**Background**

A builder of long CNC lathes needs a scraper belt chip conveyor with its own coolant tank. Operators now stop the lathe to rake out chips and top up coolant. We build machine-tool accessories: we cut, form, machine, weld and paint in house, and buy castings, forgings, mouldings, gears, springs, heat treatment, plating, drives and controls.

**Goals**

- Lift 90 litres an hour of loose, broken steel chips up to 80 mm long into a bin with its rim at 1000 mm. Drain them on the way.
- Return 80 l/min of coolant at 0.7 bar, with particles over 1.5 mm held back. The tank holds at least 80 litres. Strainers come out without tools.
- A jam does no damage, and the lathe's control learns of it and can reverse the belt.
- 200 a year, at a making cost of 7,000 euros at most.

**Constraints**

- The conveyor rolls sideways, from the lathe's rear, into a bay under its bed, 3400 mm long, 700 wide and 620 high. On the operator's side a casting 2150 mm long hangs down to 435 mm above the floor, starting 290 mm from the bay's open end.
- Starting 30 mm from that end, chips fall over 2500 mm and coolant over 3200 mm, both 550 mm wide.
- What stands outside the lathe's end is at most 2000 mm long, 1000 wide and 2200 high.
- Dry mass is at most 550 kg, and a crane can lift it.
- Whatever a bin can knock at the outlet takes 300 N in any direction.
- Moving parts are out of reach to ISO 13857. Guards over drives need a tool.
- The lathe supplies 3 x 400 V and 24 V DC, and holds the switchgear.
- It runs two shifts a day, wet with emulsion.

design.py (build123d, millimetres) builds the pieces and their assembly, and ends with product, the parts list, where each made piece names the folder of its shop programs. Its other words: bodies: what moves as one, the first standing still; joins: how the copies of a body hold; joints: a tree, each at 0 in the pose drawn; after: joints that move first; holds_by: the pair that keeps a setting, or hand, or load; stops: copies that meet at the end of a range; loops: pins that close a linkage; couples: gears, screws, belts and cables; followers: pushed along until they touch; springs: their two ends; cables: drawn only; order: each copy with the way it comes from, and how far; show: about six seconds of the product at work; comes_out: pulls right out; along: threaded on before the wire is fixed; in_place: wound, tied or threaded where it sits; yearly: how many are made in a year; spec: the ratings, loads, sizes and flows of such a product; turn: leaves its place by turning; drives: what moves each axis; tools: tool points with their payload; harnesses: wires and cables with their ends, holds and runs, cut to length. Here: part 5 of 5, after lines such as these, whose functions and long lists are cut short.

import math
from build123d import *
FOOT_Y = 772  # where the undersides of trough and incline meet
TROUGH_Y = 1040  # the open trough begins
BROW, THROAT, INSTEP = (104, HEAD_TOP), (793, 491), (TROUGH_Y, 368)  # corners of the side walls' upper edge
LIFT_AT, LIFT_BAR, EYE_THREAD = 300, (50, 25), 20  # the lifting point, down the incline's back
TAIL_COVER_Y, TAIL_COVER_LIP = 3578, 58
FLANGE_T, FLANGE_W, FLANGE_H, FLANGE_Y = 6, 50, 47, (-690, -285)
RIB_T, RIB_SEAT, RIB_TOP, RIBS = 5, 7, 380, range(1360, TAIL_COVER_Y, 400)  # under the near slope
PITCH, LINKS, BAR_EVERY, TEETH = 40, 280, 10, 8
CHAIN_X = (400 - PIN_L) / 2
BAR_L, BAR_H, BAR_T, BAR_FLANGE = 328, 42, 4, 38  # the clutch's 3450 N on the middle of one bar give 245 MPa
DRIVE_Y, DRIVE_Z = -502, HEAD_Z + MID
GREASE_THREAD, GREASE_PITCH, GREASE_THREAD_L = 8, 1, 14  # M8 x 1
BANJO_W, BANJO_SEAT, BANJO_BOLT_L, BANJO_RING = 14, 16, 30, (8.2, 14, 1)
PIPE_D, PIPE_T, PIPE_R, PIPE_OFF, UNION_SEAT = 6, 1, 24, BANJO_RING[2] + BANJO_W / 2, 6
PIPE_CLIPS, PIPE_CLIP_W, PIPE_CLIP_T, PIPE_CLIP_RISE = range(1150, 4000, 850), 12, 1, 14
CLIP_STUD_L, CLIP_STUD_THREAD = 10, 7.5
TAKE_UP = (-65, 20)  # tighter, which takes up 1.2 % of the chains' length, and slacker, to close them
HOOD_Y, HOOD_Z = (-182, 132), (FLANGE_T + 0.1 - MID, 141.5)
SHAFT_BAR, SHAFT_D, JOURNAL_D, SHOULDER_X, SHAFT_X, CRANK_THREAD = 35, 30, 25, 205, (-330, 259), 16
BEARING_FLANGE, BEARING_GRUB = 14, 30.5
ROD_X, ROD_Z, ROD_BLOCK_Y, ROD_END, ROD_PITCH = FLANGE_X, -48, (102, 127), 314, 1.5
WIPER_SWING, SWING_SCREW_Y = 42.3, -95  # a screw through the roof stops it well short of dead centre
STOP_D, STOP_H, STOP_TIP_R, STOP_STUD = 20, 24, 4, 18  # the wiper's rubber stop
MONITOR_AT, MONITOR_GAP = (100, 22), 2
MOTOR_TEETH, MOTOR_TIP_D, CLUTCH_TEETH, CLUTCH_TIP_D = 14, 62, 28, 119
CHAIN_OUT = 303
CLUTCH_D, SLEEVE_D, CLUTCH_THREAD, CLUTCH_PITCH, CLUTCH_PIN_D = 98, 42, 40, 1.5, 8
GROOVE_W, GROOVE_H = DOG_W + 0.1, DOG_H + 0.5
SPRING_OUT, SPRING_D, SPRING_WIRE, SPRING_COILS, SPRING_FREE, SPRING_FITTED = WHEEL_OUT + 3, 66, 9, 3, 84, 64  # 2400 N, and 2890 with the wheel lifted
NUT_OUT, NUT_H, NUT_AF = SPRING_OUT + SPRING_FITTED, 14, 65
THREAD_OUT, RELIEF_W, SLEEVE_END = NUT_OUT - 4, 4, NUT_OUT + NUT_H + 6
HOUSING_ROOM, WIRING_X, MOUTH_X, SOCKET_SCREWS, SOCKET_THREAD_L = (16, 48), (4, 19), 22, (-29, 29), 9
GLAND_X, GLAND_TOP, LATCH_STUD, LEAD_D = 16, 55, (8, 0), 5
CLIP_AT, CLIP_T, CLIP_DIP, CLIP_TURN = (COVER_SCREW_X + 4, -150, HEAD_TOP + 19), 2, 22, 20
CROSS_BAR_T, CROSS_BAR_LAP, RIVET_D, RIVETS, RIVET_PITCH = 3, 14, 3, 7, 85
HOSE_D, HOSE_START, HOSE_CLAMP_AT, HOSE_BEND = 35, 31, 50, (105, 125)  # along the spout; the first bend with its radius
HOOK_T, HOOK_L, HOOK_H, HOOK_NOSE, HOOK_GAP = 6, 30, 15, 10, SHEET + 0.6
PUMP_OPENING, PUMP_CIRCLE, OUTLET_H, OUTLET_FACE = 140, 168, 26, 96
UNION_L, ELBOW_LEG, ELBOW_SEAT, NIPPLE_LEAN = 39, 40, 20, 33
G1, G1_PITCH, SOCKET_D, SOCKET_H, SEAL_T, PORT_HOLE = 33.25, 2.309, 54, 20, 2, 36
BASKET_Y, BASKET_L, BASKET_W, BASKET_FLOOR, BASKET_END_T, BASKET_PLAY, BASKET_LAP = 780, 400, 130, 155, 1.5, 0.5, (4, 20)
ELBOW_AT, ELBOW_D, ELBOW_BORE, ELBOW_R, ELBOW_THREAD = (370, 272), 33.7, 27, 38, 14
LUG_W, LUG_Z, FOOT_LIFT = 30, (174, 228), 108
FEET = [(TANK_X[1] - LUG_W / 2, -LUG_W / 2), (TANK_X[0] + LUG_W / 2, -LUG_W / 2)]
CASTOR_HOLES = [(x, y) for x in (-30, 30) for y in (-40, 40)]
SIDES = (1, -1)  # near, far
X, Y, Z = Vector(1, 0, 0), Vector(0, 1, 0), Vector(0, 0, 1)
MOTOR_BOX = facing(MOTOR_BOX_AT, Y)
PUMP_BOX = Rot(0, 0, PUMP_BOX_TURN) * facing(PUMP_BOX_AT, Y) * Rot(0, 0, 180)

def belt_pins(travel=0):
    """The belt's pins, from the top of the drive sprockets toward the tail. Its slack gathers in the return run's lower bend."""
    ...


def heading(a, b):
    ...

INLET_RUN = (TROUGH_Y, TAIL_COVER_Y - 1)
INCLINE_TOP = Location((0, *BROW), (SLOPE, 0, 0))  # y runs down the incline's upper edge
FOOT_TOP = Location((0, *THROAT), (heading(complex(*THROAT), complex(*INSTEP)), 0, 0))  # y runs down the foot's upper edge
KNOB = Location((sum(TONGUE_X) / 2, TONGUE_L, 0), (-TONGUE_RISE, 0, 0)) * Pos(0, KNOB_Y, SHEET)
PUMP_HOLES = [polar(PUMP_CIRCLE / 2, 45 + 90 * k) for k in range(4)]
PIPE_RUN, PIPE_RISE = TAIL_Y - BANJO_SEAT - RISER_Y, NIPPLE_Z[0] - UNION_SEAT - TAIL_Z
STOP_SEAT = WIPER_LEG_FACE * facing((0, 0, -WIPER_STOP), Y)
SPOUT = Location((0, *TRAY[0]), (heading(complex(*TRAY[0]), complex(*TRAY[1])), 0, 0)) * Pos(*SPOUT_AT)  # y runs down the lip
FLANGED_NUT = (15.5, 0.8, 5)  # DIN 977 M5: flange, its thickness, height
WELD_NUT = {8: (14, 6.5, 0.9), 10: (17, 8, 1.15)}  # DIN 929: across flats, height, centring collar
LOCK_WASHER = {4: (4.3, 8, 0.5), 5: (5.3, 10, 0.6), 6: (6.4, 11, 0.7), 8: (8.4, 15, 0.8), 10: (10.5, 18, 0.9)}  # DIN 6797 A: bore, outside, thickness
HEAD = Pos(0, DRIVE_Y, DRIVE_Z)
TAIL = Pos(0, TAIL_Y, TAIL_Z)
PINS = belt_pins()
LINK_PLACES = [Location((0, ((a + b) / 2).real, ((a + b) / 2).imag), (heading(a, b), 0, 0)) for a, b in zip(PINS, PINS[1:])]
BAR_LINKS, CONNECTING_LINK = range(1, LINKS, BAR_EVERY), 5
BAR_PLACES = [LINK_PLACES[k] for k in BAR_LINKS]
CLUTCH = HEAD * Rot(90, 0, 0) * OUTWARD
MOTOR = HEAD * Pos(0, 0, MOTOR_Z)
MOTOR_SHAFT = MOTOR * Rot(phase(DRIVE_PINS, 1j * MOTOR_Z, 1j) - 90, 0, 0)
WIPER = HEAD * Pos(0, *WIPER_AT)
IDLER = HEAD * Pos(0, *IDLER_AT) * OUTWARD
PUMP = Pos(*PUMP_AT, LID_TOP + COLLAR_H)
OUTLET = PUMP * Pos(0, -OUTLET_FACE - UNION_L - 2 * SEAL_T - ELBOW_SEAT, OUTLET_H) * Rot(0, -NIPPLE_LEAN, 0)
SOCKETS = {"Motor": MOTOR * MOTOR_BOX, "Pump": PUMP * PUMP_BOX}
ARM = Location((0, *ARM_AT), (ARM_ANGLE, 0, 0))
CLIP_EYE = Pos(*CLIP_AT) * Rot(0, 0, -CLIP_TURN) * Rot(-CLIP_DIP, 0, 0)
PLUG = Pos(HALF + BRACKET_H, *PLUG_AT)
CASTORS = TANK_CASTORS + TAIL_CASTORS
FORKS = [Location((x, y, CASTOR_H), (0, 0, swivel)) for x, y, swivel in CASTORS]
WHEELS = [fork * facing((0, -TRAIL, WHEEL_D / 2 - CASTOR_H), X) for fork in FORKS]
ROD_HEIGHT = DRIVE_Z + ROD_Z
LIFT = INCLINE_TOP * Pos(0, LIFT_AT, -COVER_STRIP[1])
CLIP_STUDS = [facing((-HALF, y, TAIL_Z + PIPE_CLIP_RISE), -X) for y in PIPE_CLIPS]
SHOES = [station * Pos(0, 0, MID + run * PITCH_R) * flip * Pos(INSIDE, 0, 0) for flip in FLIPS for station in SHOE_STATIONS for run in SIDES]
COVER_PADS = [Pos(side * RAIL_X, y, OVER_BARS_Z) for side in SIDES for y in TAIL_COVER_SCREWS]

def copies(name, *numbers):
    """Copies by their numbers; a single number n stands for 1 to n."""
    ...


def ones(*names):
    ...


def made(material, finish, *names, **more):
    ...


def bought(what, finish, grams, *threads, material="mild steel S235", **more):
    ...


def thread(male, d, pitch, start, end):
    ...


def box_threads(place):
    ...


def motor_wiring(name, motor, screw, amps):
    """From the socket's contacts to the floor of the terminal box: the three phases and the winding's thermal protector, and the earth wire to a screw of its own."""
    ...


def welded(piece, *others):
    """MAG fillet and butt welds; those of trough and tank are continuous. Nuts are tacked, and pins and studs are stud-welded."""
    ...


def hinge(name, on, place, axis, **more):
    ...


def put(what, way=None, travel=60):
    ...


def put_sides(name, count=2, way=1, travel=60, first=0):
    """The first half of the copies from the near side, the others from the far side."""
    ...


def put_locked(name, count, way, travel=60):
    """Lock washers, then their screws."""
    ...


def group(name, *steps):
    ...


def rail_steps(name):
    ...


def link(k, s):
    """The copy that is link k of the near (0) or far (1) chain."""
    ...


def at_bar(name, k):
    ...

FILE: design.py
def bar_steps(k):
    """A bar, its screws and its nuts come in through the casing's open top. Under hood and splash plate they first pass along the belt; in the inlet the bar is swung in under the chain shield."""
    def step(what, *moves, **more):
        return {"put": what, "path": [*moves, up * 110, (up + Z) * 200], **more}

    def inward(what, *moves, then=()):
        return [step([copy], *moves, X * (-30 * side), *then) for copy, side in zip(what, SIDES)]

    place = LINK_PLACES[k]
    ahead, y = place.y_axis.direction, place.position.Y
    up = place.z_axis.direction * math.copysign(1, ahead.Y)
    before, unscrewed, behind = ahead * (BAR_FLANGE + 1), ahead * 33, ahead * (5 - BAR_FLANGE)
    bar, screws, nuts = at_bar("Scraper bar", k)[:1], at_bar("Bar screw", k), at_bar("Bar nut", k)
    if INLET_RUN[0] < y < INLET_RUN[1]:
        swing = {"at": (place * Pos(BAR_L / 2, 12, 0)).position, "axis": place.z_axis.direction, "angle": -32}
        return [step(bar, before, turn=swing), *inward(screws, unscrewed), *inward(nuts, behind)]
    if FOOT_Y < y < TROUGH_Y and ahead.Y < 0:
        return [step(bar), step(screws, unscrewed), step(nuts, behind)]
    if y > TAIL_COVER_Y:
        return [step(bar, before), step(screws, unscrewed), *inward(nuts, behind, then=[up * 30, unscrewed])]
    along = [up * 40, ahead * 150] if y < DRIVE_Y + HOOD_Y[1] else [up * 50, ahead * -170] if THROAT[0] < y < TROUGH_Y else []
    return [step(bar, before, *along), step(screws, unscrewed, *along), step(nuts, behind, *along)]


# The belt is endless. Its joints describe one turn of the drive shaft: link 0 runs off the sprockets
# between the rails, every pin that meets a bend on the way is a hinge, and the straight stretches between move as one
BELT_TRAVEL, SHOW_STEP, BELT_SPEED = TEETH * PITCH, 5, 48


def pin_angles(travel):
    """How far each link has turned against the one behind it."""
    pins = belt_pins(travel)
    turned_by = [heading(pins[k], pins[k + 1]) - heading(PINS[k], PINS[k + 1]) for k in range(LINKS)]
    return [round((turned_by[k] - turned_by[k - 1] + 180) % 360 - 180, 7) for k in range(LINKS)]


def belt_mechanism(poses):
    """The belt's bodies, each a stretch of both chains with its bars; the hinges between them, by pin; and the pin that closes the loop."""
    bending = [k for k in range(LINKS) if k == 0 or any(abs(pose[k]) > 1e-4 for pose in poses)]
    at = {k: (CHAIN_X, PINS[k].real, PINS[k].imag) for k in bending}
    bodies = {}
    for first, end in zip(bending, bending[1:] + [LINKS]):
        bars = [copy for k in range(first, end) if k in BAR_LINKS for copy in (*at_bar("Scraper bar", k)[:1], *at_bar("Bar screw", k), *at_bar("Bar nut", k))]
        bodies[f"link {first}"] = [link(k, s) for s in (0, 1) for k in range(first, end)] + bars
    hinges = [(k, {"name": f"pin {k}", "type": "hinge", "on": f"link {behind}", "moves": f"link {k}", "at": at[k], "axis": X, "range": [-60, 60], "limp": True})
              for behind, k in zip(bending, bending[1:])]
    return bodies, hinges, [{"between": [f"link {bending[-1]}", "link 0"], "at": at[0], "axis": X}]


BELT_POSES = {travel: pin_angles(travel) for travel in range(SHOW_STEP, BELT_TRAVEL + 1, SHOW_STEP)}
BELT_BODIES, BELT_HINGES, BELT_LOOPS = belt_mechanism(BELT_POSES.values())

S235, S355, C45 = "mild steel S235", "structural steel S355", "steel C45"
GREY, BLACK, OILED, ZINC = "#c3c0b3 paint", "#26262a paint", "blackened steel", "zinc steel"
GEAR_MOTOR = "helical gear motor 400 V 0.18 kW, 18 rpm, 90 Nm, foot-mounted"
PUMP_UNIT = "immersion coolant pump with motor 400 V 0.37 kW, 100 l/min at 0.8 bar, with thermal protector"
CONVEYOR_CHAIN = "roller conveyor chain ISO 1977 M20, pitch 40, rollers 25"
CASTOR = "swivel castor 100 x 35, polyamide wheel, 200 kg"  # those under the full tank bear 117 each
FLANGE_BEARING = "flange bearing unit UCF 205"
WALLS, TROUGH_WALLS = ones("Near wall", "Far wall"), ones("Near trough wall", "Far trough wall")
CASTOR_NUMBERS = range(1, len(CASTORS) + 1)
CONSOLE_COPIES = [*ones("Console", "Console front", "Console rib", "Gear motor", "Earth lock washer", "Earth screw", "Motor socket", "Drive chain", "Idler pin", "Idler washer", "Idler screw", "Slot washer", "Idler nut", "Guard back", "Guard face"),
                  *[copy for name in ("Console washer", "Console screw", "Motor washer", "Motor screw", "Motor nut", "Terminal box screw", "Guard back washer", "Guard back screw") for copy in copies(name, 4)],
                  *copies("Guard post", 3), *copies("Guard rim", 2), *copies("Guard screw", 3)]
BACKED_OFF = [(side, -travel / ROD_PITCH * 360) for travel in TAKE_UP[::-1] for side in SIDES]  # how far each tension nut is turned to free the take-up
MONITOR_LEAD = (HEAD * Pos(MONITOR_AT[0], MONITOR_AT[1] + 9, HOOD_Z[1] + 10)).position

product = {
    "name": "Scraper chip conveyor with coolant tank",
    "yearly": 200,
    "pieces": {
        **made(S235, GREY, "Trough floor", "Near trough wall", "Far trough wall", "Floor sheet", "Near wall", "Far wall", "Hopper rib", "Cover strip", "Lifting bar", "Cover lug", "Foot cover",
               "Far hopper side", "Chain shield", "Near hopper side", "Hopper angle", "Tail wall", "Splash plate", "Outlet flange", "Cable duct", "Head cover", "Incline cover", "Tail cover",
               "Tail plate", "Tail cheek", "Spillway lip", "Nipple block", "Grease pipe",
               "Tank shell", "Tank gutter", "Tank front", "Near tank rear", "Far tank rear", "Tank deck", "Near lid", "Strip lid", "Pump lid", "Middle lid", "Far lid", "Hose lid",
               "Lid hook", "Tank bulkhead", "Sieve guide", "Basket seat", "Pump collar", "Pump ring", "Castor bar", "Outrigger", "Outrigger tie",
               "Hood", "Slide plate", "Hood roof", "Console post", "End cover", "Console", "Console front", "Console rib", "Guard back", "Guard post", "Guard rim", "Guard face", "Cross bar", "Cross strip"),
        **made(S235, GREY, "Rod block", threads=[thread(False, 10, ROD_PITCH, *((ROD_X, y, 0) for y in ROD_BLOCK_Y))]),
        **made(S235, GREY, "Foot lug", threads=[thread(False, 16, 2, 0, LUG_Z[1] - LUG_Z[0])]),
        **made(S235, GREY, "Port socket", threads=[thread(False, G1, G1_PITCH, 0, SOCKET_H)]),
        **made("steel DC01", GREY, "Plug bracket"),
        **made(S355, "steel", "Wear strip", "Trough strip", "Hold down rail", "Foot rail", "Trough rail", "Return rail", "Top rail", "Guide shoe", "Cover pad", "Axle seat"),
        **made(S355, OILED, "Scraper bar"),  # cold-forming sheet S355MC, EN 10149-2, for its inside radius of one thickness
        **made(S355, OILED, "Sprocket hub", "Tail hub", "Tail tube"),
        **made(S235, OILED, "Wiper blade", "Wiper tube"),
        **made("wear steel 450 HB", OILED, "Belt sprocket"),
        **made(C45, OILED, "Drive shaft", "Tail axle", "Wiper rod", "Motor sprocket", "Clutch disc", "Clutch wheel"),
        **made(C45, OILED, "Clutch hub", threads=[thread(True, CLUTCH_THREAD, CLUTCH_PITCH, THREAD_OUT, SLEEVE_END)]),
        **made(C45, OILED, "Clutch nut", threads=[thread(False, CLUTCH_THREAD, CLUTCH_PITCH, 0, NUT_H)]),
        **made("spring steel", OILED, "Clutch spring"),
        **made("bronze CuSn12", "bronze", "Tail bush", "Clutch bush"),
        **made("acetal (POM)", "white plastic", "Idler roller"),
        **made("stainless steel 304", "stainless steel", "Basket screen", "Basket side", "Basket end", "Basket handle", "Tank sieve"),
        **made("aluminium 5052-H32", "#46464a paint", "Type plate"),
        **made(S235, ZINC, "Clamp plate", "Wiper hanger", "Idler pin", "Near chute rail", "Far chute rail", "Chute cheek", "Chute tray", "Chute arm", "Chute brace"),
        **made("rubber NBR", "black rubber", "Buffer"),
        **made(S235, OILED, "Sieve", "Sieve strip", "Sieve lug"),

        "Gear motor": bought(GEAR_MOTOR, BLACK, 16000, *box_threads(MOTOR_BOX), material="cast iron"),
        "Gear motor shaft": bought(GEAR_MOTOR, "steel", 800, material=C45),
        "Pump": bought(PUMP_UNIT, BLACK, 8300, thread(False, G1, G1_PITCH, (0, -OUTLET_FACE, OUTLET_H), (0, 19 - OUTLET_FACE, OUTLET_H)), *box_threads(PUMP_BOX), material="cast iron"),
        "Pump rotor": bought(PUMP_UNIT, "steel", 2500, material=C45),
        **{f"{name} socket": bought("ten-pole industrial socket 500 V 16 A in a motor housing", "aluminium", 330, material="aluminium A380") for name in SOCKETS},
        "Inner chain link": bought(CONVEYOR_CHAIN, OILED, 140, material=C45),
        "Outer chain link": bought(CONVEYOR_CHAIN, OILED, 50, material=C45),
        "Connecting chain link": bought(CONVEYOR_CHAIN, OILED, 52, material=C45),
        "Attachment chain link": bought(CONVEYOR_CHAIN, OILED, 122, material=C45),
        "Bar screw": bought("hexagon bolt DIN 931 M8 x 30, 8.8", ZINC, 16, thread(True, 8, 1.25, -30, -8), material="bolt steel 23MnB4"),  # the bar's slot slides on its plain shank
        "Shaft seal": bought("radial shaft seal DIN 3760 A 20 x 30 x 7, NBR", "black rubber", 5, material="rubber NBR"),
        "Thrust washer": bought("bronze thrust washer ISO 6525 20 x 36 x 1.5", "bronze", 9, material="bronze CuSn12"),
        "Grease nipple": bought("grease nipple DIN 71412 A M8 x 1", ZINC, 4, thread(True, GREASE_THREAD, GREASE_PITCH, -5.5, 0)),
        "Pipe union": bought("straight stud coupling DIN 2353 6-LL, M8 x 1 taper", ZINC, 14, thread(True, GREASE_THREAD, GREASE_PITCH, -8, 0)),
        "Banjo": bought("banjo coupling with cutting ring 6-LL, eye 8", ZINC, 28),
        "Banjo bolt": bought("hollow banjo bolt M8 x 1, 30 long", ZINC, 15, thread(True, GREASE_THREAD, GREASE_PITCH, -BANJO_BOLT_L, -2 * PIPE_OFF), material="bolt steel 23MnB4"),
        "Banjo sealing ring": bought("sealing ring DIN 7603 A 8 x 14 x 1", "copper", 1, material="copper"),
        "Clip stud": bought("tapped weld stud ISO 13918 IT M5 x 10", GREY, 2, thread(False, 5, 0.8, CLIP_STUD_L - CLIP_STUD_THREAD, CLIP_STUD_L)),
        "Pipe clip": bought("steel P-clip for pipe 6, band 12, hole 5.5", ZINC, 3),
        "Drive chain": bought("roller chain ISO 606 08B-1, 68 links", OILED, 600, material=C45),
        "Bearing housing": bought(FLANGE_BEARING, "dark grey paint", 680, material="cast iron"),
        "Bearing ring": bought(FLANGE_BEARING, "steel", 170, thread(False, 6, 1, (JOURNAL_D / 2, 0, BEARING_GRUB), (17, 0, BEARING_GRUB)), material="bearing steel 100Cr6"),
        "Castor plate": bought(CASTOR, ZINC, 260),
        "Castor fork": bought(CASTOR, ZINC, 340),
        "Castor wheel": bought(CASTOR, "#e3dcc6 plastic", 190, material="PA6"),
        "Levelling foot": bought("levelling screw M16 x 180 with plate 50", ZINC, 380, thread(True, 16, 2, 24, 192)),
        "Level switch": bought("electronic level switch 24 V, two switching points, probe 16 x 250, M12 sockets", "stainless steel", 400, material="stainless steel 304"),
        "Probe clamp": bought("mounting clamp for a 16 mm probe", ZINC, 110),
        "Belt monitor": bought("inductive sensor M18 24 V, non-flush, 20 mm range, with lead", "nickel", 110, thread(True, 18, 1, -58, 0), material="brass C360"),
        "Monitor nut": bought("sensor nut M18 x 1", "nickel", 8, thread(False, 18, 1, -4, 0), material="brass C360"),
        "Monitor socket": bought("ten-pole industrial socket 250 V 16 A in a narrow surface-mounting housing with latch and cable gland", "#b0ab9a paint", 110,
                                 *[thread(False, 4, 0.7, (0, 0, z), (SOCKET_THREAD_L, 0, z)) for z in SOCKET_SCREWS], material="aluminium A380"),
        "Socket cap": bought("push-in protective cap for a narrow industrial socket", "#b0ab9a plastic", 6, material="LDPE"),
        "Cable clip": bought("screw-on cable clip 5 mm", "white plastic", 2, material="PA6"),
        "Knob": bought("mushroom knob 30 with stud M6", "black plastic", 15, thread(True, 6, 1, -10, 0), material="bakelite"),
        "Port plug": bought("screw plug G1 with collar and hexagon", GREY, 240, thread(True, G1, G1_PITCH, -16, 0)),
        "Sealing ring": bought("sealing ring DIN 7603 A 33 x 39 x 2", "aluminium", 2, material="aluminium 1050-H14"),
        "Face sealing ring": bought("sealing ring DIN 7603 A 24 x 30 x 2", "aluminium", 1.3, material="aluminium 1050-H14"),
        "Eye bolt": bought("lifting eye bolt DIN 580 M20, 1200 kg", ZINC, 450, thread(True, EYE_THREAD, 2.5, -30, 0)),
        "Earth stud": bought("earthing weld stud M6 with flange", "steel", 7, thread(True, 6, 1, 3, 17.6)),
        "Side elbow": bought("welding elbow 33.7 with G1 end", GREY, 180, thread(True, G1, G1_PITCH, (ELBOW_R, ELBOW_R, 0), (ELBOW_R, ELBOW_R + ELBOW_THREAD, 0))),
        "Elbow cap": bought("pipe cap G1", GREY, 75, thread(False, G1, G1_PITCH, 1, 14)),
        "Outlet union": bought("double nipple G1", ZINC, 210, thread(True, G1, G1_PITCH, -16, 0), thread(True, G1, G1_PITCH, 12, UNION_L)),
        "Outlet elbow": bought("swivel elbow G1", ZINC, 520, thread(False, G1, G1_PITCH, ELBOW_SEAT, ELBOW_LEG), thread(False, G1, G1_PITCH, (0, ELBOW_SEAT, 0), (0, ELBOW_LEG, 0))),
        "Hose nipple": bought("hose nipple G1 x 32", ZINC, 400, thread(True, G1, G1_PITCH, -18, 0)),
        "Spout": bought("weld-on elbow with hose tail 25", "steel", 80),
        "Drain hose": bought("oil-resistant hose 25 x 5", "#4d7099 rubber", 1100, material="rubber NBR", tube=HOSE_D),
        "Hose clamp": bought("worm-drive hose clip 25-40", ZINC, 22),
        "Key": bought("parallel key DIN 6885 A 8 x 7 x 36", "steel", 15, material=C45),
        "Spring pin": bought("spring pin ISO 8752 8 x 55", OILED, 13, material="spring steel"),
        "Plate stud": bought("round-head grooved pin ISO 8746 2.5 x 3", ZINC, 0.3),
        "Rivet": {"bought": "RIVET 3x6", "finish": ZINC},
        **{name: bought(f"weld nut DIN 929 M{d}", GREY, grams, thread(False, d, pitch, -WELD_NUT[d][2], WELD_NUT[d][1])) for name, d, pitch, grams in (("Weld nut", 8, 1.25, 5), ("Motor nut", 10, 1.5, 10))},
        **{name: bought("flanged weld nut DIN 977 M5", GREY, 3, thread(False, 5, 0.8, 0, FLANGED_NUT[2])) for name in ("Lid nut", "Probe nut", "Bracket nut")},
        "Lid pin": bought("weld pin ISO 13918 6 x 8", GREY, 2),
        "Wiper stop": bought("parabolic rubber buffer 20 x 24 with stud M6 x 18", "black rubber", 11, thread(True, 6, 1, -STOP_STUD, 0), material="rubber NBR"),
        "Clutch set screw": bought("set screw M6 x 10 with brass tip", OILED, 1.6, thread(True, 6, 1, -10, 0)),
        "Arm spacer": bought("thick washer 6.6 x 18 x 3", ZINC, 5),
        "Brace washer": bought("extra large washer ISO 7094 M6", ZINC, 5),
        **{f"{name} washer": bought(f"toothed lock washer DIN 6797 A {LOCK_WASHER[d][0]}", ZINC, grams, material="spring steel") for d, grams, names in (
            (4, 0.1, ("Earth lock", "Socket")), (5, 0.2, ("Tail cover", "Guard back", "Clip")), (6, 0.3, ("Pump", "Axle", "Hanger", "Rail")), (8, 0.6, ("Castor", "Console")), (10, 0.9, ("Clamp", "Bearing", "Motor"))) for name in names},
        "Slot washer": bought("extra large washer ISO 7094 M10", ZINC, 19),
        "Arm washer": bought("large washer ISO 7093 M6", ZINC, 3),
        **{name: {"bought": size, "finish": ZINC} for name, size in {
            "Cover screw": "ISO4017 M6x10", "Lid screw": "ISO7380 M5x12", "Castor screw": "ISO4017 M8x14", "Pump screw": "ISO4762 M6x18", "Probe screw": "ISO4762 M5x12",
            "Bar nut": "ISO7040 M8", "Axle screw": "ISO4762 M6x30", "Tension rod": "ROD M10x210", "Tension nut": "ISO4032 M10",
            "Clamp screw": "ISO4017 M10x25", "Bearing set screw": "ISO4026 M6x6", "Bearing screw": "ISO4017 M10x25", "Set screw": "ISO4026 M6x6",
            "Hanger screw": "ISO4017 M6x16", "Knob nut": "ISO4032 M6", "Wiper nut": "ISO4032 M6", "End cover washer": "ISO7089 M8", "End cover screw": "ISO4762 M8x16",
            "Console screw": "ISO4017 M8x20", "Motor screw": "ISO4017 M10x40", "Idler washer": "ISO7089 M10", "Idler screw": "ISO4017 M10x75", "Idler nut": "ISO7040 M10",
            "Guard back screw": "ISO4017 M5x8", "Guard screw": "ISO7380 M6x12", "Bracket screw": "ISO4762 M5x10", "Socket screw": "ISO4762 M4x8", "Terminal box screw": "ISO4762 M5x16",
            "Rail screw": "ISO4017 M6x10", "Sieve screw": "ISO7380 M6x8", "Arm screw": "ISO7380 M6x20", "Cross bar screw": "ISO7380 M6x16", "Brace screw": "ISO7380 M6x25",
            "Chute screw": "ISO7380 M6x16", "Chute nut": "ISO7040 M6", "Tail cover screw": "ISO4017 M5x8", "Earth washer": "ISO7089 M6", "Earth nut": "ISO4032 M6",
            "Earth screw": "ISO4762 M4x10", "Clip screw": "ISO4017 M5x8", "Rod lock nut": "ISO4035 M10", "Foot nut": "ISO4032 M16", "Swing screw": "ISO4017 M8x80", "Swing nut": "ISO7040 M8", "Buffer spacer": "ISO7089 M6", "Cross bar nut": "ISO4035 M6"}.items()},
    },
    "bodies": {
        "casing": ["Trough floor-1"],
        "drive frame": [*ones("Hood", "Hood roof", "Wiper rod", "Swing screw", "Swing nut", "End cover", "Type plate", "Belt monitor", "Monitor nut"), *CONSOLE_COPIES, *copies("Bearing screw", 8), *copies("Bearing washer", 8),
                        *[copy for name in ("Slide plate", "Rod block", "Tension rod", "Rod lock nut", "Clamp washer", "Clamp screw", "Clamp plate", "Bearing housing", "Wiper hanger", "Hanger washer", "Hanger screw") for copy in copies(name, 2)],
                        *[copy for name in ("Console post", "Weld nut", "End cover washer", "End cover screw", "Plate stud") for copy in copies(name, 4)]],
        "drive shaft": [*ones("Drive shaft", "Clutch hub", "Clutch disc", "Spring pin", "Clutch nut", "Clutch set screw", "Clutch spring"), *copies("Set screw", 2),
                        *[copy for name in ("Belt sprocket", "Sprocket hub", "Key", "Bearing ring", "Bearing set screw") for copy in copies(name, 2)]],
        "clutch": ones("Clutch wheel", "Clutch bush"),
        "motor shaft": ["Gear motor shaft-1", "Motor sprocket-1", "Key-3", "Set screw-3"],
        "idler": ["Idler roller-1"],
        "wiper": ones("Wiper blade", "Wiper tube", "Wiper stop", "Wiper nut"),
        "tail wheel": ["Tail tube-1", *copies("Tail hub", 2), *copies("Belt sprocket", 3, 4), *copies("Tail bush", 2), *copies("Shaft seal", 2)],
        "pump rotor": ["Pump rotor-1"],
        **{f"tension nut {k}": [f"Tension nut-{k}"] for k in range(1, 5)},
        **{f"foot {k}": [f"Levelling foot-{k}", f"Foot nut-{k}"] for k in (1, 2)},  # the nut turns by itself too, and is run up against the lug to lock each setting
        **{f"swivel {k}": [f"Castor fork-{k}"] for k in CASTOR_NUMBERS},
        **{f"wheel {k}": [f"Castor wheel-{k}"] for k in CASTOR_NUMBERS},
        **BELT_BODIES,  # the bars' self-locking nuts are backed off half a turn, so that each bar floats 5 in its slots
    },
    "joins": [
        *welded("Trough floor-1", *TROUGH_WALLS, *ones("Floor sheet", "Tail plate"), "Port socket-3", *copies("Trough strip", 2), *copies("Outrigger", 2)),
        *welded("Tail plate-1", *TROUGH_WALLS, "Tail wall-1"), *welded("Tail cheek-1", *ones("Near trough wall", "Near hopper side", "Tail plate", "Tail wall", "Top rail")),
        *[join for k, wall in enumerate(TROUGH_WALLS, 1) for join in welded(wall, WALLS[k - 1], "Tail wall-1",
          *[f"{name}-{k}" for name in ("Trough rail", "Return rail", "Axle seat", "Outrigger")])],
        *welded("Near trough wall-1", *ones("Near hopper side", "Splash plate")), *welded("Far trough wall-1", "Far hopper side-1", "Chain shield-1", "Top rail-2", *copies("Clip stud", len(CLIP_STUDS))),
        *[join for rib in copies("Hopper rib", len(RIBS)) for join in welded(rib, "Near trough wall-1", "Top rail-1")],
        *[[shoe, (TROUGH_WALLS if at.position.Y > TROUGH_Y else WALLS)[at.position.X < 0], "weld"] for shoe, at in zip(copies("Guide shoe", len(SHOES)), SHOES)],
        *[[pad, f"Top rail-{1 + (at.position.X < 0)}", "weld"] for pad, at in zip(copies("Cover pad", len(COVER_PADS)), COVER_PADS)],
        *[join for tie in copies("Outrigger tie", 2) for join in welded(tie, *copies("Outrigger", 2))],
        *[join for k, wall in enumerate(WALLS, 1) for join in welded(wall, *ones("Floor sheet", "Lifting bar", "Splash plate", "Tank shell", "Tank deck"),
          *[f"{name}-{k}" for name in ("Hold down rail", "Foot rail", "Return rail", "Top rail", "Cover strip", "Cover lug", "Outlet flange")])],
        *welded("Floor sheet-1", *copies("Wear strip", 2), "Tank shell-1"),
        *welded("Near wall-1", "Cable duct-1", "Near tank rear-1", *copies("Bracket nut", 2)), *welded("Far wall-1", "Far tank rear-1", "Earth stud-1", "Spillway lip-1"),
        *welded("Splash plate-1", *ones("Far hopper side", "Near hopper side", "Nipple block")), *welded("Tail wall-1", *ones("Far hopper side", "Near hopper side")), *welded("Near hopper side-1", "Hopper angle-1"),
        *welded("Tank shell-1", *ones("Tank front", "Near tank rear", "Far tank rear", "Tank deck", "Side elbow"), *copies("Basket seat", 2), *copies("Port socket", 2, 4), *copies("Tank gutter", 2), *copies("Castor bar", 2)),
        *welded("Tank front-1", "Tank deck-1", *copies("Foot lug", 2)), *welded("Tank bulkhead-1", "Tank shell-1", "Tank front-1", *copies("Sieve guide", 2)),
        *[join for end in copies("Basket end", 2) for join in (*welded(end, *ones("Basket screen", "Basket side", "Basket handle")), [end, "Tank shell-1", "rests"])], *welded("Basket screen-1", "Basket side-1"),  # TIG
        *welded("Pump collar-1", "Pump lid-1", "Pump ring-1"), *welded("Pump lid-1", *copies("Lid hook", 2)), *welded("Near lid-1", "Port socket-1", *copies("Probe nut", 2)),
        *welded("Tank shell-1", *copies("Lid nut", 3)), *welded("Tank deck-1", *copies("Lid nut", 4, 5)), *welded("Hose lid-1", *copies("Lid pin", 2)), *welded("Far lid-1", *copies("Lid pin", 3, 4)),
        *[[lid, "Tank deck-1", "rests"] for lid in ones("Middle lid", "Far lid", "Hose lid")], ["Tank sieve-1", "Tank shell-1", "rests"],
        ["Probe clamp-1", "Level switch-1", "clamp"],
        *[[fitting, "Grease pipe-1", "crimp"] for fitting in ones("Banjo", "Pipe union")],  # their nuts close the cutting rings onto the pipe
        *[[clip, "Grease pipe-1", "clamp"] for clip in copies("Pipe clip", len(PIPE_CLIPS))],
        *[join for k in (1, 2) for join in (*welded(f"Tail hub-{k}", "Tail tube-1", f"Belt sprocket-{k + 2}"), *[[f"{name}-{k}", f"Tail hub-{k}", "press"] for name in ("Tail bush", "Shaft seal")])],
        *[join for k in (1, 2) for join in welded(f"Sprocket hub-{k}", f"Belt sprocket-{k}")],
        *welded("Hood-1", "Hood roof-1", *copies("Slide plate", 2), *copies("Rod block", 2), *copies("Weld nut", 4)), *welded("Hood roof-1", *copies("Console post", 4)),
        *[[stud, "End cover-1", "press"] for stud in copies("Plate stud", 4)],
        *welded("Wiper blade-1", "Wiper tube-1"),
        *welded("Console-1", "Console front-1", "Console rib-1", *copies("Motor nut", 4)),
        *[["Spring pin-1", copy, "press"] for copy in ones("Clutch disc", "Clutch hub", "Drive shaft")], ["Clutch bush-1", "Clutch wheel-1", "press"],
        *welded("Guard back-1", *copies("Guard post", 3)), *welded("Guard face-1", *copies("Guard rim", 2)),
        ["Socket cap-1", "Monitor socket-1", "press"],
        *welded("Chute tray-1", "Spout-1", *copies("Chute cheek", 2)), *welded("Sieve-1", "Sieve strip-1", *copies("Sieve lug", 2)),
        *[[rivet, piece, "stake"] for rivet in copies("Rivet", RIVETS) for piece in ones("Cross bar", "Cross strip")],
        ["Drain hose-1", "Spout-1", "press"], ["Hose clamp-1", "Drain hose-1", "clamp"],  # the hose is only stretched over the spout's bead, and the clip holds it
    ],

    "joints": [
        {"name": "take-up", "type": "slide", "on": "casing", "moves": "drive frame", "at": HEAD.position, "axis": Y, "range": TAKE_UP, "holds_by": ["Clamp plate-1", "Near wall-1"],
         "after": {f"tension nut {k}": turn for k, (_, turn) in enumerate(BACKED_OFF, 1)}},  # the two clamp screws are slackened first as well, and the chains go with the sprockets
        *[{"name": f"tension nut {k}", "type": "screw", "on": "drive frame", "moves": f"tension nut {k}", "at": (side * ROD_X, FLANGE_Y[1], ROD_HEIGHT), "axis": Y, "pitch": ROD_PITCH,
           **({"range": [turn, 0]} if turn < 0 else {"range": [0, (DRIVE_Y + ROD_END - FLANGE_Y[1]) / ROD_PITCH * 360], "comes_out": True})}
          for k, (side, turn) in enumerate(BACKED_OFF, 1)],
        hinge("drive shaft", "drive frame", HEAD, -X),
        {"name": "clutch", "type": "turn-slide", "on": "drive shaft", "moves": "clutch", "at": (HEAD * Pos(-CHAIN_OUT, 0, 0)).position, "axis": -X,
         "range": {"slide": [0, GROOVE_H], "turn": [0, 360]}, "after": {"clutch.slide": GROOVE_H}, "holds_by": ["Clutch wheel-1", "Clutch disc-1"]},  # overloaded, it skips from tooth to tooth without end, either way
        hinge("motor shaft", "drive frame", MOTOR * Pos(-CHAIN_OUT, 0, 0), -X),
        hinge("idler", "drive frame", IDLER * Pos(0, 0, CHAIN_OUT), X),  # the drive chain turns it, and its pin is set along the console's slot
        hinge("wiper", "drive frame", WIPER, X, range=[0, WIPER_SWING]),  # in reverse it goes on to -18, into its rubber stop
        {"name": "belt", "type": "slide", "on": "casing", "moves": "link 0", "at": (CHAIN_X, PINS[0].real, PINS[0].imag), "axis": Y, "range": [0, BELT_TRAVEL]},  # it runs round without end, and backward to clear a jam
        *[joint for _, joint in BELT_HINGES],
        hinge("tail wheel", "casing", TAIL, -X),
        hinge("pump rotor", "casing", PUMP, Z),
        *[{"name": f"foot {k}", "type": "screw", "on": "casing", "moves": f"foot {k}", "at": (*at, LUG_Z[0]), "axis": -Z, "pitch": 2, "range": [0, FOOT_LIFT / 2 * 360]} for k, at in enumerate(FEET, 1)],  # down to the floor
        *[hinge(f"swivel {k}", "casing", fork, Z) for k, fork in enumerate(FORKS, 1)],
        *[hinge(f"wheel {k}", f"swivel {k}", wheel, wheel.z_axis.direction) for k, wheel in enumerate(WHEELS, 1)],
    ],
    "loops": BELT_LOOPS,
    "stops": [
        {"joint": "take-up", "at": TAKE_UP[0], "between": ["Clamp screw-1", "Near wall-1"]},
        {"joint": "take-up", "at": TAKE_UP[1], "between": ["Hood-1", "Near wall-1"]},
        {"joint": "wiper", "at": 0, "between": ["Wiper stop-1", "Hood-1"]},
        {"joint": "wiper", "at": WIPER_SWING, "between": ["Wiper blade-1", "Swing screw-1"]},
    ],
    "couples": [
        {"follows": "motor shaft", "drive": "drive shaft", "ratio": CLUTCH_TEETH / MOTOR_TEETH, "between": ["Motor sprocket-1", "Clutch wheel-1"], "belt": "Drive chain-1"},
        {"follows": "belt", "drive": "drive shaft", "ratio": BELT_TRAVEL / 360, "between": [link(0, 0), "Belt sprocket-1"]},
        {"follows": "tail wheel", "drive": "belt", "ratio": 360 / BELT_TRAVEL, "between": ["Belt sprocket-3", link(LINKS // 2 - 4, 0)]},
    ],
    "followers": [{"joint": "wiper", "between": ["Wiper blade-1", f"Scraper bar-{len(BAR_LINKS)}"], "toward": -1}],
    "springs": [{"copy": "Clutch spring-1", "from": ["clutch", (CLUTCH * Pos(0, 0, SPRING_OUT)).position], "to": ["drive shaft", (CLUTCH * Pos(0, 0, NUT_OUT)).position]}],
    "drives": [
        {"joint": "drive shaft", "by": ["Gear motor-1", "Gear motor shaft-1"], "rated": 150, "peak": 180, "speed": BELT_SPEED * 360 / BELT_TRAVEL, "brake": False},  # motor and chain give 90 Nm x 28 / 14, and twice that before they stall; the clutch stays seated to 150 and skips at 180
        {"joint": "pump rotor", "by": ["Pump-1", "Pump rotor-1"], "rated": 1.26, "peak": 2.8, "speed": 2800 * 6, "brake": False},
    ],
    "tools": [{"on": "Scraper bar-25", "at": BAR_PLACES[24].position, "payload_kg": 25}],  # wet chips on the incline
    # Supplies come from the lathe's cabinet, which holds isolator, motor breakers, contactors and the emergency stop.
    # 3 x 400 V, 0.6 A, reversing contactors -> Motor socket (U, V, W, PE) -> gear motor.
    # 3 x 400 V, 1.0 A, contactor -> Pump socket (U, V, W, PE) -> pump; the lathe's cable comes down the cable duct.
    # 24 V DC, 0.1 A -> TH1 and TH2 of each socket -> thermal protector in the winding, which drops that motor's contactor.
    # 24 V DC, 0.1 A -> M12 sockets of the level switch; its two outputs start and stop the pump through that contactor.
    # 24 V DC, 0.1 A -> the lathe's plug, in place of the cap -> Monitor socket -> harness Monitor -> belt monitor; missing pulses stop the gear motor.
    "harnesses": [{
        "name": "Monitor",
        "ends": {"sensor": {"on": "Belt monitor-1", "by": "lead", "at": MONITOR_LEAD, "out": Y},
                 "socket": {"on": "Monitor socket-1", "by": "ferrule", "at": (PLUG * Pos(GLAND_X, 0, -HOUSING_ROOM[1] / 2)).position, "out": Z, "row": Y, "pitch": 4}},
        "holds": {"clip": {"by": "Cable clip-1", "at": CLIP_AT, "along": CLIP_EYE.y_axis.direction},
                  "gland": {"by": "Monitor socket-1", "at": (PLUG * Pos(GLAND_X, 0, GLAND_TOP - 5)).position, "along": -Z}},
        "runs": [["sensor", 420, (90, -410, 1734), (30, -330, 1732), (90, -265, 1748), (165, -225, 1755), "clip", 140, (222, -105, 1712), (234, -76, 1740), "gland", 71, "socket"]],
        "cables": [{"kind": "3x0.34 cable", "colour": "grey", "d": LEAD_D, "from": "sensor", "to": "socket", "cores": [["+24V", "1", "1", "brown", 0.1], ["0V", "3", "2", "blue", 0.1], ["BELT", "4", "3", "black", 0.02]]}],
    }, *motor_wiring("Motor", "Gear motor-1", "Earth screw-1", 0.6), *motor_wiring("Pump", "Pump-1", "Earth screw-2", 1.0)],
    "order": [
        put("Trough floor-1"), put("Floor sheet-1", -Y), put("Tail plate-1", Y), put(copies("Wear strip", 2), Z, 600), put(copies("Trough strip", 2), Z),
        put("Near trough wall-1", X), put("Far trough wall-1", -X), put("Near wall-1", X), put("Far wall-1", -X), put("Tail cheek-1", Z, 140), put("Spillway lip-1", -X), put(copies("Clip stud", len(CLIP_STUDS)), -X),
        *put_sides("Axle seat", way=-1), *put_sides("Cover lug"), put(copies("Bracket nut", 2), -X), put("Earth stud-1", -X), put("Port socket-3", -Z), put(copies("Hopper rib", len(RIBS)), Z, 140),
        *put_sides("Guide shoe", len(SHOES), -1), *[step for name in ("Foot", "Trough", "Hold down", "Return", "Top") for step in rail_steps(f"{name} rail")], put(copies("Cover pad", len(COVER_PADS)), Z),
        put("Lifting bar-1", LIFT.z_axis.direction), *put_sides("Cover strip", way=-1),
        put("Chain shield-1", Z, 200), put("Far hopper side-1", Z, 200), put("Near hopper side-1", Z, 200), put("Hopper angle-1", Z), put("Tail wall-1", Y), put("Splash plate-1", Z, 400), put("Nipple block-1", -X),
        *put_sides("Outlet flange"), put("Cable duct-1", X), put(copies("Outrigger", 2), -Z), put(copies("Outrigger tie", 2), -Z),
        group("bulkhead", put("Tank bulkhead-1"), put(copies("Sieve guide", 2), Y)), put("Tank shell-1", -Z, 300), put("@bulkhead", -Y, 400), {"put": ["Basket seat-1"], "path": [Z * 20, Y * -250, Z * 220]}, put("Basket seat-2", Z, 240),
        {"put": ["Near tank rear-1"], "path": [Y * 15, X * 100]}, {"put": ["Far tank rear-1"], "path": [Y * 15, X * -220]},
        put(copies("Lid nut", 3), -Z, 20), group("deck", put("Tank deck-1"), put(copies("Lid nut", 4, 5), -Z)), put("@deck", -Y, 1050), put("Tank front-1", -Y),
        *put_sides("Tank gutter"), put(copies("Castor bar", 2), -Z), put(copies("Foot lug", 2), -Y), put("Side elbow-1", X), put("Port socket-2", -X), put("Port socket-4", -Z),

        *[put([f"Castor {part}-{k}" for part in ("plate", "fork", "wheel")], -Z) for k in CASTOR_NUMBERS],
        *[{"put": [f"Castor {part}-{4 * k + n}" for k in range(len(CASTORS))], "path": [Z * -15, Vector(u, v) * 2, Z * -100]} for n, (u, v) in enumerate(CASTOR_HOLES, 1) for part in ("washer", "screw")],
        *[step for k in (1, 2) for step in (group(f"foot {k}", put(f"Levelling foot-{k}"), put(f"Foot nut-{k}", Z, 150)), put(f"@foot {k}", -Z, 130))],
        put("Face sealing ring-1", Y), put("Elbow cap-1", Y), *[step for name in ("Sealing ring", "Port plug") for step in (put(f"{name}-2", -X), put(copies(name, 3, 4), -Z))],
        put("Earth washer-1", -X), put("Earth nut-1", -X),
        group("tail wheel", put("Tail tube-1"), *put_sides("Tail hub"), *put_sides("Belt sprocket", first=2), *put_sides("Tail bush"), put("Tail axle-1", X, 430),
              *put_sides("Shaft seal"), *put_sides("Thrust washer")),
        put("@tail wheel", Z, 500), *[{"put": [f"Axle {part}-1"], "path": [Y * 35, Z * 400]} for part in ("washer", "screw")],
        put("Pipe union-1", -Z, 20), put("Grease nipple-1", Z, 20), put("Banjo sealing ring-1", -X),
        group("grease pipe", put("Grease pipe-1"), put(copies("Pipe clip", len(PIPE_CLIPS)), Y, PIPE_RUN), put("Banjo-1", Y)),
        {"put": ["@grease pipe"], "path": [Z * -16, X * -250]}, put("Banjo sealing ring-2", -X), put("Banjo bolt-1", -X), *put_locked("Clip", len(PIPE_CLIPS), -X),

        group("drive shaft", put("Drive shaft-1"), put(copies("Key", 2), Z),
              *[step for k, side in enumerate(SIDES, 1) for step in (group(f"sprocket {k}", put(f"Sprocket hub-{k}"), put(f"Belt sprocket-{k}", X * side)), put(f"@sprocket {k}", X * side, 200))],
              put(copies("Set screw", 2), Z)),
        group("wiper", put("Wiper blade-1"), put("Wiper tube-1", X, 340), put("Wiper stop-1", -STOP_SEAT.z_axis.direction, 20), put("Wiper nut-1", STOP_SEAT.z_axis.direction, 15),
              put("Wiper rod-1", X, 400), *put_sides("Wiper hanger")),
        group("drive frame", put("Hood-1"), *put_sides("Slide plate", way=-1), put(copies("Weld nut", 4), Y, 20), put("Hood roof-1", Z), put(copies("Console post", 4), Z), *put_sides("Rod block"),
              put("Swing screw-1", Z, 90), put("Swing nut-1", -Z, 90), put("@wiper", -Z, 220), *put_locked("Hanger", 2, Z), put("Belt monitor-1", Z, 70), put("Monitor nut-1", -Z, 70), put("@drive shaft", -Z, 150),
              *[put([f"Bearing housing-{k}", f"Bearing ring-{k}"], X * side, 120) for k, side in enumerate(SIDES, 1)], *put_sides("Bearing washer", 8), *put_sides("Bearing screw", 8),
              put(copies("Bearing set screw", 2), Y, 20), put(copies("Tension rod", 2), Y), put(copies("Rod lock nut", 2), Y, 200), put(copies("Tension nut", 2), Y, 110)),
        put("@drive frame", -Y, 450), *put_sides("Clamp plate", way=-1), *put_sides("Clamp washer"), *put_sides("Clamp screw"), put(copies("Tension nut", 3, 4), Y, 100),

        {"put": [link(k, s) for s in (0, 1) for k in range(LINKS)], "in_place": "threaded"},  # each chain is drawn in between its rails, and closed by its connecting link
        *[step for k in BAR_LINKS[::-1] for step in bar_steps(k)],

        put("Clutch hub-1", -X, 80), put("Clutch disc-1", -X, 130), put("Spring pin-1", Z),
        group("console", put("Console-1"), put("Console front-1", -Y), put("Console rib-1", Y), put(copies("Motor nut", 4), -Z, 20), put(ones("Gear motor", "Gear motor shaft"), Z),
              *put_locked("Motor", 4, Z, 250), *[put(copy, Y, 45) for copy in ones("Earth lock washer", "Earth screw", "Motor socket")], put(copies("Terminal box screw", 4), Y)),
        put("@console", Z, 260), *put_locked("Console", 4, Z, 22),
        group("guard back", put("Guard back-1"), put(copies("Guard post", 3), -X)), put("@guard back", -X, 140), *put_locked("Guard back", 4, -X),
        group("clutch wheel", put("Clutch wheel-1"), put("Clutch bush-1", -X)),
        *[put(copy, -X, 120) for copy in ("@clutch wheel", "Clutch spring-1", "Clutch nut-1")], put("Clutch set screw-1", CLUTCH.y_axis.direction, 20),
        put("Key-3", MOTOR_SHAFT.z_axis.direction, 20), put("Motor sprocket-1", -X), put("Set screw-3", MOTOR_SHAFT.z_axis.direction, 20),
        {"put": ["Drive chain-1"], "in_place": "wound"},  # laid round both wheels and closed by a clip link
        *[put(copy, -X, 80) for copy in ones("Idler pin", "Idler roller", "Idler washer", "Idler screw")],
        *[{"put": [copy], "path": [X * 21, Z * -40, Y * 200]} for copy in ones("Slot washer", "Idler nut")],
        group("guard", put("Guard face-1"), put("Guard rim-1", X), put("Guard rim-2", X)), put("@guard", -X, 150), put(copies("Guard screw", 3), -X),

        put("Head cover-1", Y, 90), put("Incline cover-1", INCLINE_TOP.z_axis.direction), put("Eye bolt-1", LIFT.z_axis.direction), put("Tail cover-1", Z, 350), put("Cable clip-1", Z),
        put(copies("Cover screw", 4), Z, 20), *put_locked("Tail cover", len(COVER_PADS), Z, 20), put(copies("Cover screw", *range(5, 13)), INCLINE_TOP.z_axis.direction, 20),
        put("Foot cover-1", Z, 260), put(copies("Cover screw", 13, 14), FOOT_TOP.z_axis.direction, 20),
        group("end cover", put("End cover-1"), put("Type plate-1", -Y), put(copies("Plate stud", 4), -Y)), put("@end cover", -Y), put(copies("End cover washer", 4), -Y), put(copies("End cover screw", 4), -Y),
        group("bracket", put("Plug bracket-1"), put("Monitor socket-1", X), *put_locked("Socket", 2, -X)),
        put("@bracket", X), put(copies("Bracket screw", 2), X), put("Socket cap-1", X),

        group("near lid", put("Near lid-1"), put("Port socket-1", Z), put(copies("Probe nut", 2), -Z)), {"put": ["@near lid"], "path": [Y * -80, Z * 60]}, put("Strip lid-1", X, 80), put(copies("Lid screw", 3), Z), put("Sealing ring-1", Z), put("Port plug-1", Z),
        put("Probe clamp-1", Z), put(copies("Probe screw", 2), Z), put("Level switch-1", Z, 260), put("Tank sieve-1", Z, 240), {"put": ["Middle lid-1"], "path": [Y * -80, Z * 60]},
        group("basket", put("Basket screen-1"), put("Basket side-1", X), put("Basket end-1", -Y), put("Basket end-2", Y), put("Basket handle-1", Y, BASKET_L + 10)),
        put("@basket", Z, 320),
        group("far lid", put("Far lid-1"), put(copies("Lid pin", 3, 4), -Z)), {"put": ["@far lid"], "path": [Z * 10, X * -40, Z * 200]},
        group("pump lid", put("Pump lid-1"), put("Pump collar-1", Z), put("Pump ring-1", Z), put(copies("Lid hook", 2), -Z)),
        {"put": ["@pump lid"], "path": [X * -(HOOK_NOSE + 2), Z * 60]}, put(copies("Lid screw", 4, 5), Z),
        put(ones("Pump", "Pump rotor"), Z, 320), *[{"put": [f"Pump {part}-{k}"], "path": [Z * 20, Vector(at)]} for k, at in enumerate(PUMP_HOLES, 1) for part in ("washer", "screw")],
        *[{"put": what, "path": [SOCKETS["Pump"].z_axis.direction * 65, X * -300]} for what in (["Earth lock washer-2"], ["Earth screw-2"], ones("Pump socket"), copies("Terminal box screw", 5, 6, 7, 8))],
        *[put(copy, -Y) for copy in ("Sealing ring-5", "Outlet union-1", "Face sealing ring-2", "Outlet elbow-1")], *[put(copy, OUTLET.z_axis.direction) for copy in ("Sealing ring-6", "Hose nipple-1")],

        put(ones("Near chute rail", "Far chute rail"), -Z), *put_locked("Rail", 6, -Z),
        group("sieve", put("Sieve-1"), put("Sieve strip-1", -Z), *put_sides("Sieve lug")),
        group("chute", put("Chute tray-1"), put("Spout-1", -Z), *put_sides("Chute cheek"), put("@sieve", -Y, 250), *put_sides("Sieve screw")),
        put("@chute", -Z), *put_sides("Chute screw", first=2), *put_sides("Chute nut", way=-1, first=6),
        *put_sides("Arm spacer", 4), *put_sides("Brace washer"), *put_sides("Chute brace"), *put_sides("Chute arm"),
        group("cross bar", put("Cross bar-1"), put("Cross strip-1", -ARM.y_axis.direction), put(copies("Rivet", RIVETS), ARM.y_axis.direction, 20)), put("@cross bar", ARM.y_axis.direction),
        *put_sides("Arm washer", 4), *put_sides("Arm screw", 4), *put_sides("Buffer"), *put_sides("Buffer spacer"), *put_sides("Arm washer", first=4),
        *put_sides("Cross bar screw"), *put_sides("Cross bar nut", way=-1, travel=5), *put_sides("Brace screw"),
        *put_sides("Chute screw"), *put_sides("Chute nut", 6, -1, 15), *put_sides("Chute nut", way=-1, first=8),
        put("Hose clamp-1", SPOUT.y_axis.direction), {"put": ["Drain hose-1"], "in_place": "threaded"},  # pushed through the clip onto the spout, and laid over the tank's wall
        group("hose lid", put("Hose lid-1"), put(copies("Lid pin", 2), -Z), put("Knob-1", KNOB.z_axis.direction), put("Knob nut-1", -KNOB.z_axis.direction)), put("@hose lid", Z),
    ],
    "show": [{"move": {"drive shaft": travel * 360 / BELT_TRAVEL, "idler": travel * 3.2, "pump rotor": travel * 9, **{joint["name"]: pose[k] for k, joint in BELT_HINGES}},
              "seconds": SHOW_STEP / BELT_SPEED, "steady": True} for travel, pose in BELT_POSES.items()],
    "spec": {
        "size": [5055, 860, 1976],
        "grams": 430000,
        "volts": 400, "watts": 550,
        "work": [{"drive": "drive shaft", "by": "motor", "out": "belt", "travel": BELT_TRAVEL, "newtons": 2000, "rated": 150000}],
        "loads": [{"joint": "drive shaft", "newton_metres": 180}],
        "flows": [{"of": "coolant", "bar": 0.8, "in": (PUMP * Pos(0, 0, -304)).position, "out": (OUTLET * Pos(0, 0, ELBOW_LEG + 85)).position, "bore": 20}],
        "mates": [["Port socket-1", "G1 port"], ["Pump-1", "G1 port"], ["Drive shaft-1", "keyed shaft 30"], ["Sprocket hub-1", "keyed hub 30"], ["Motor sprocket-1", "keyed hub 25"], ["Hood-1", "UCF 205 frame"]],
    },
}
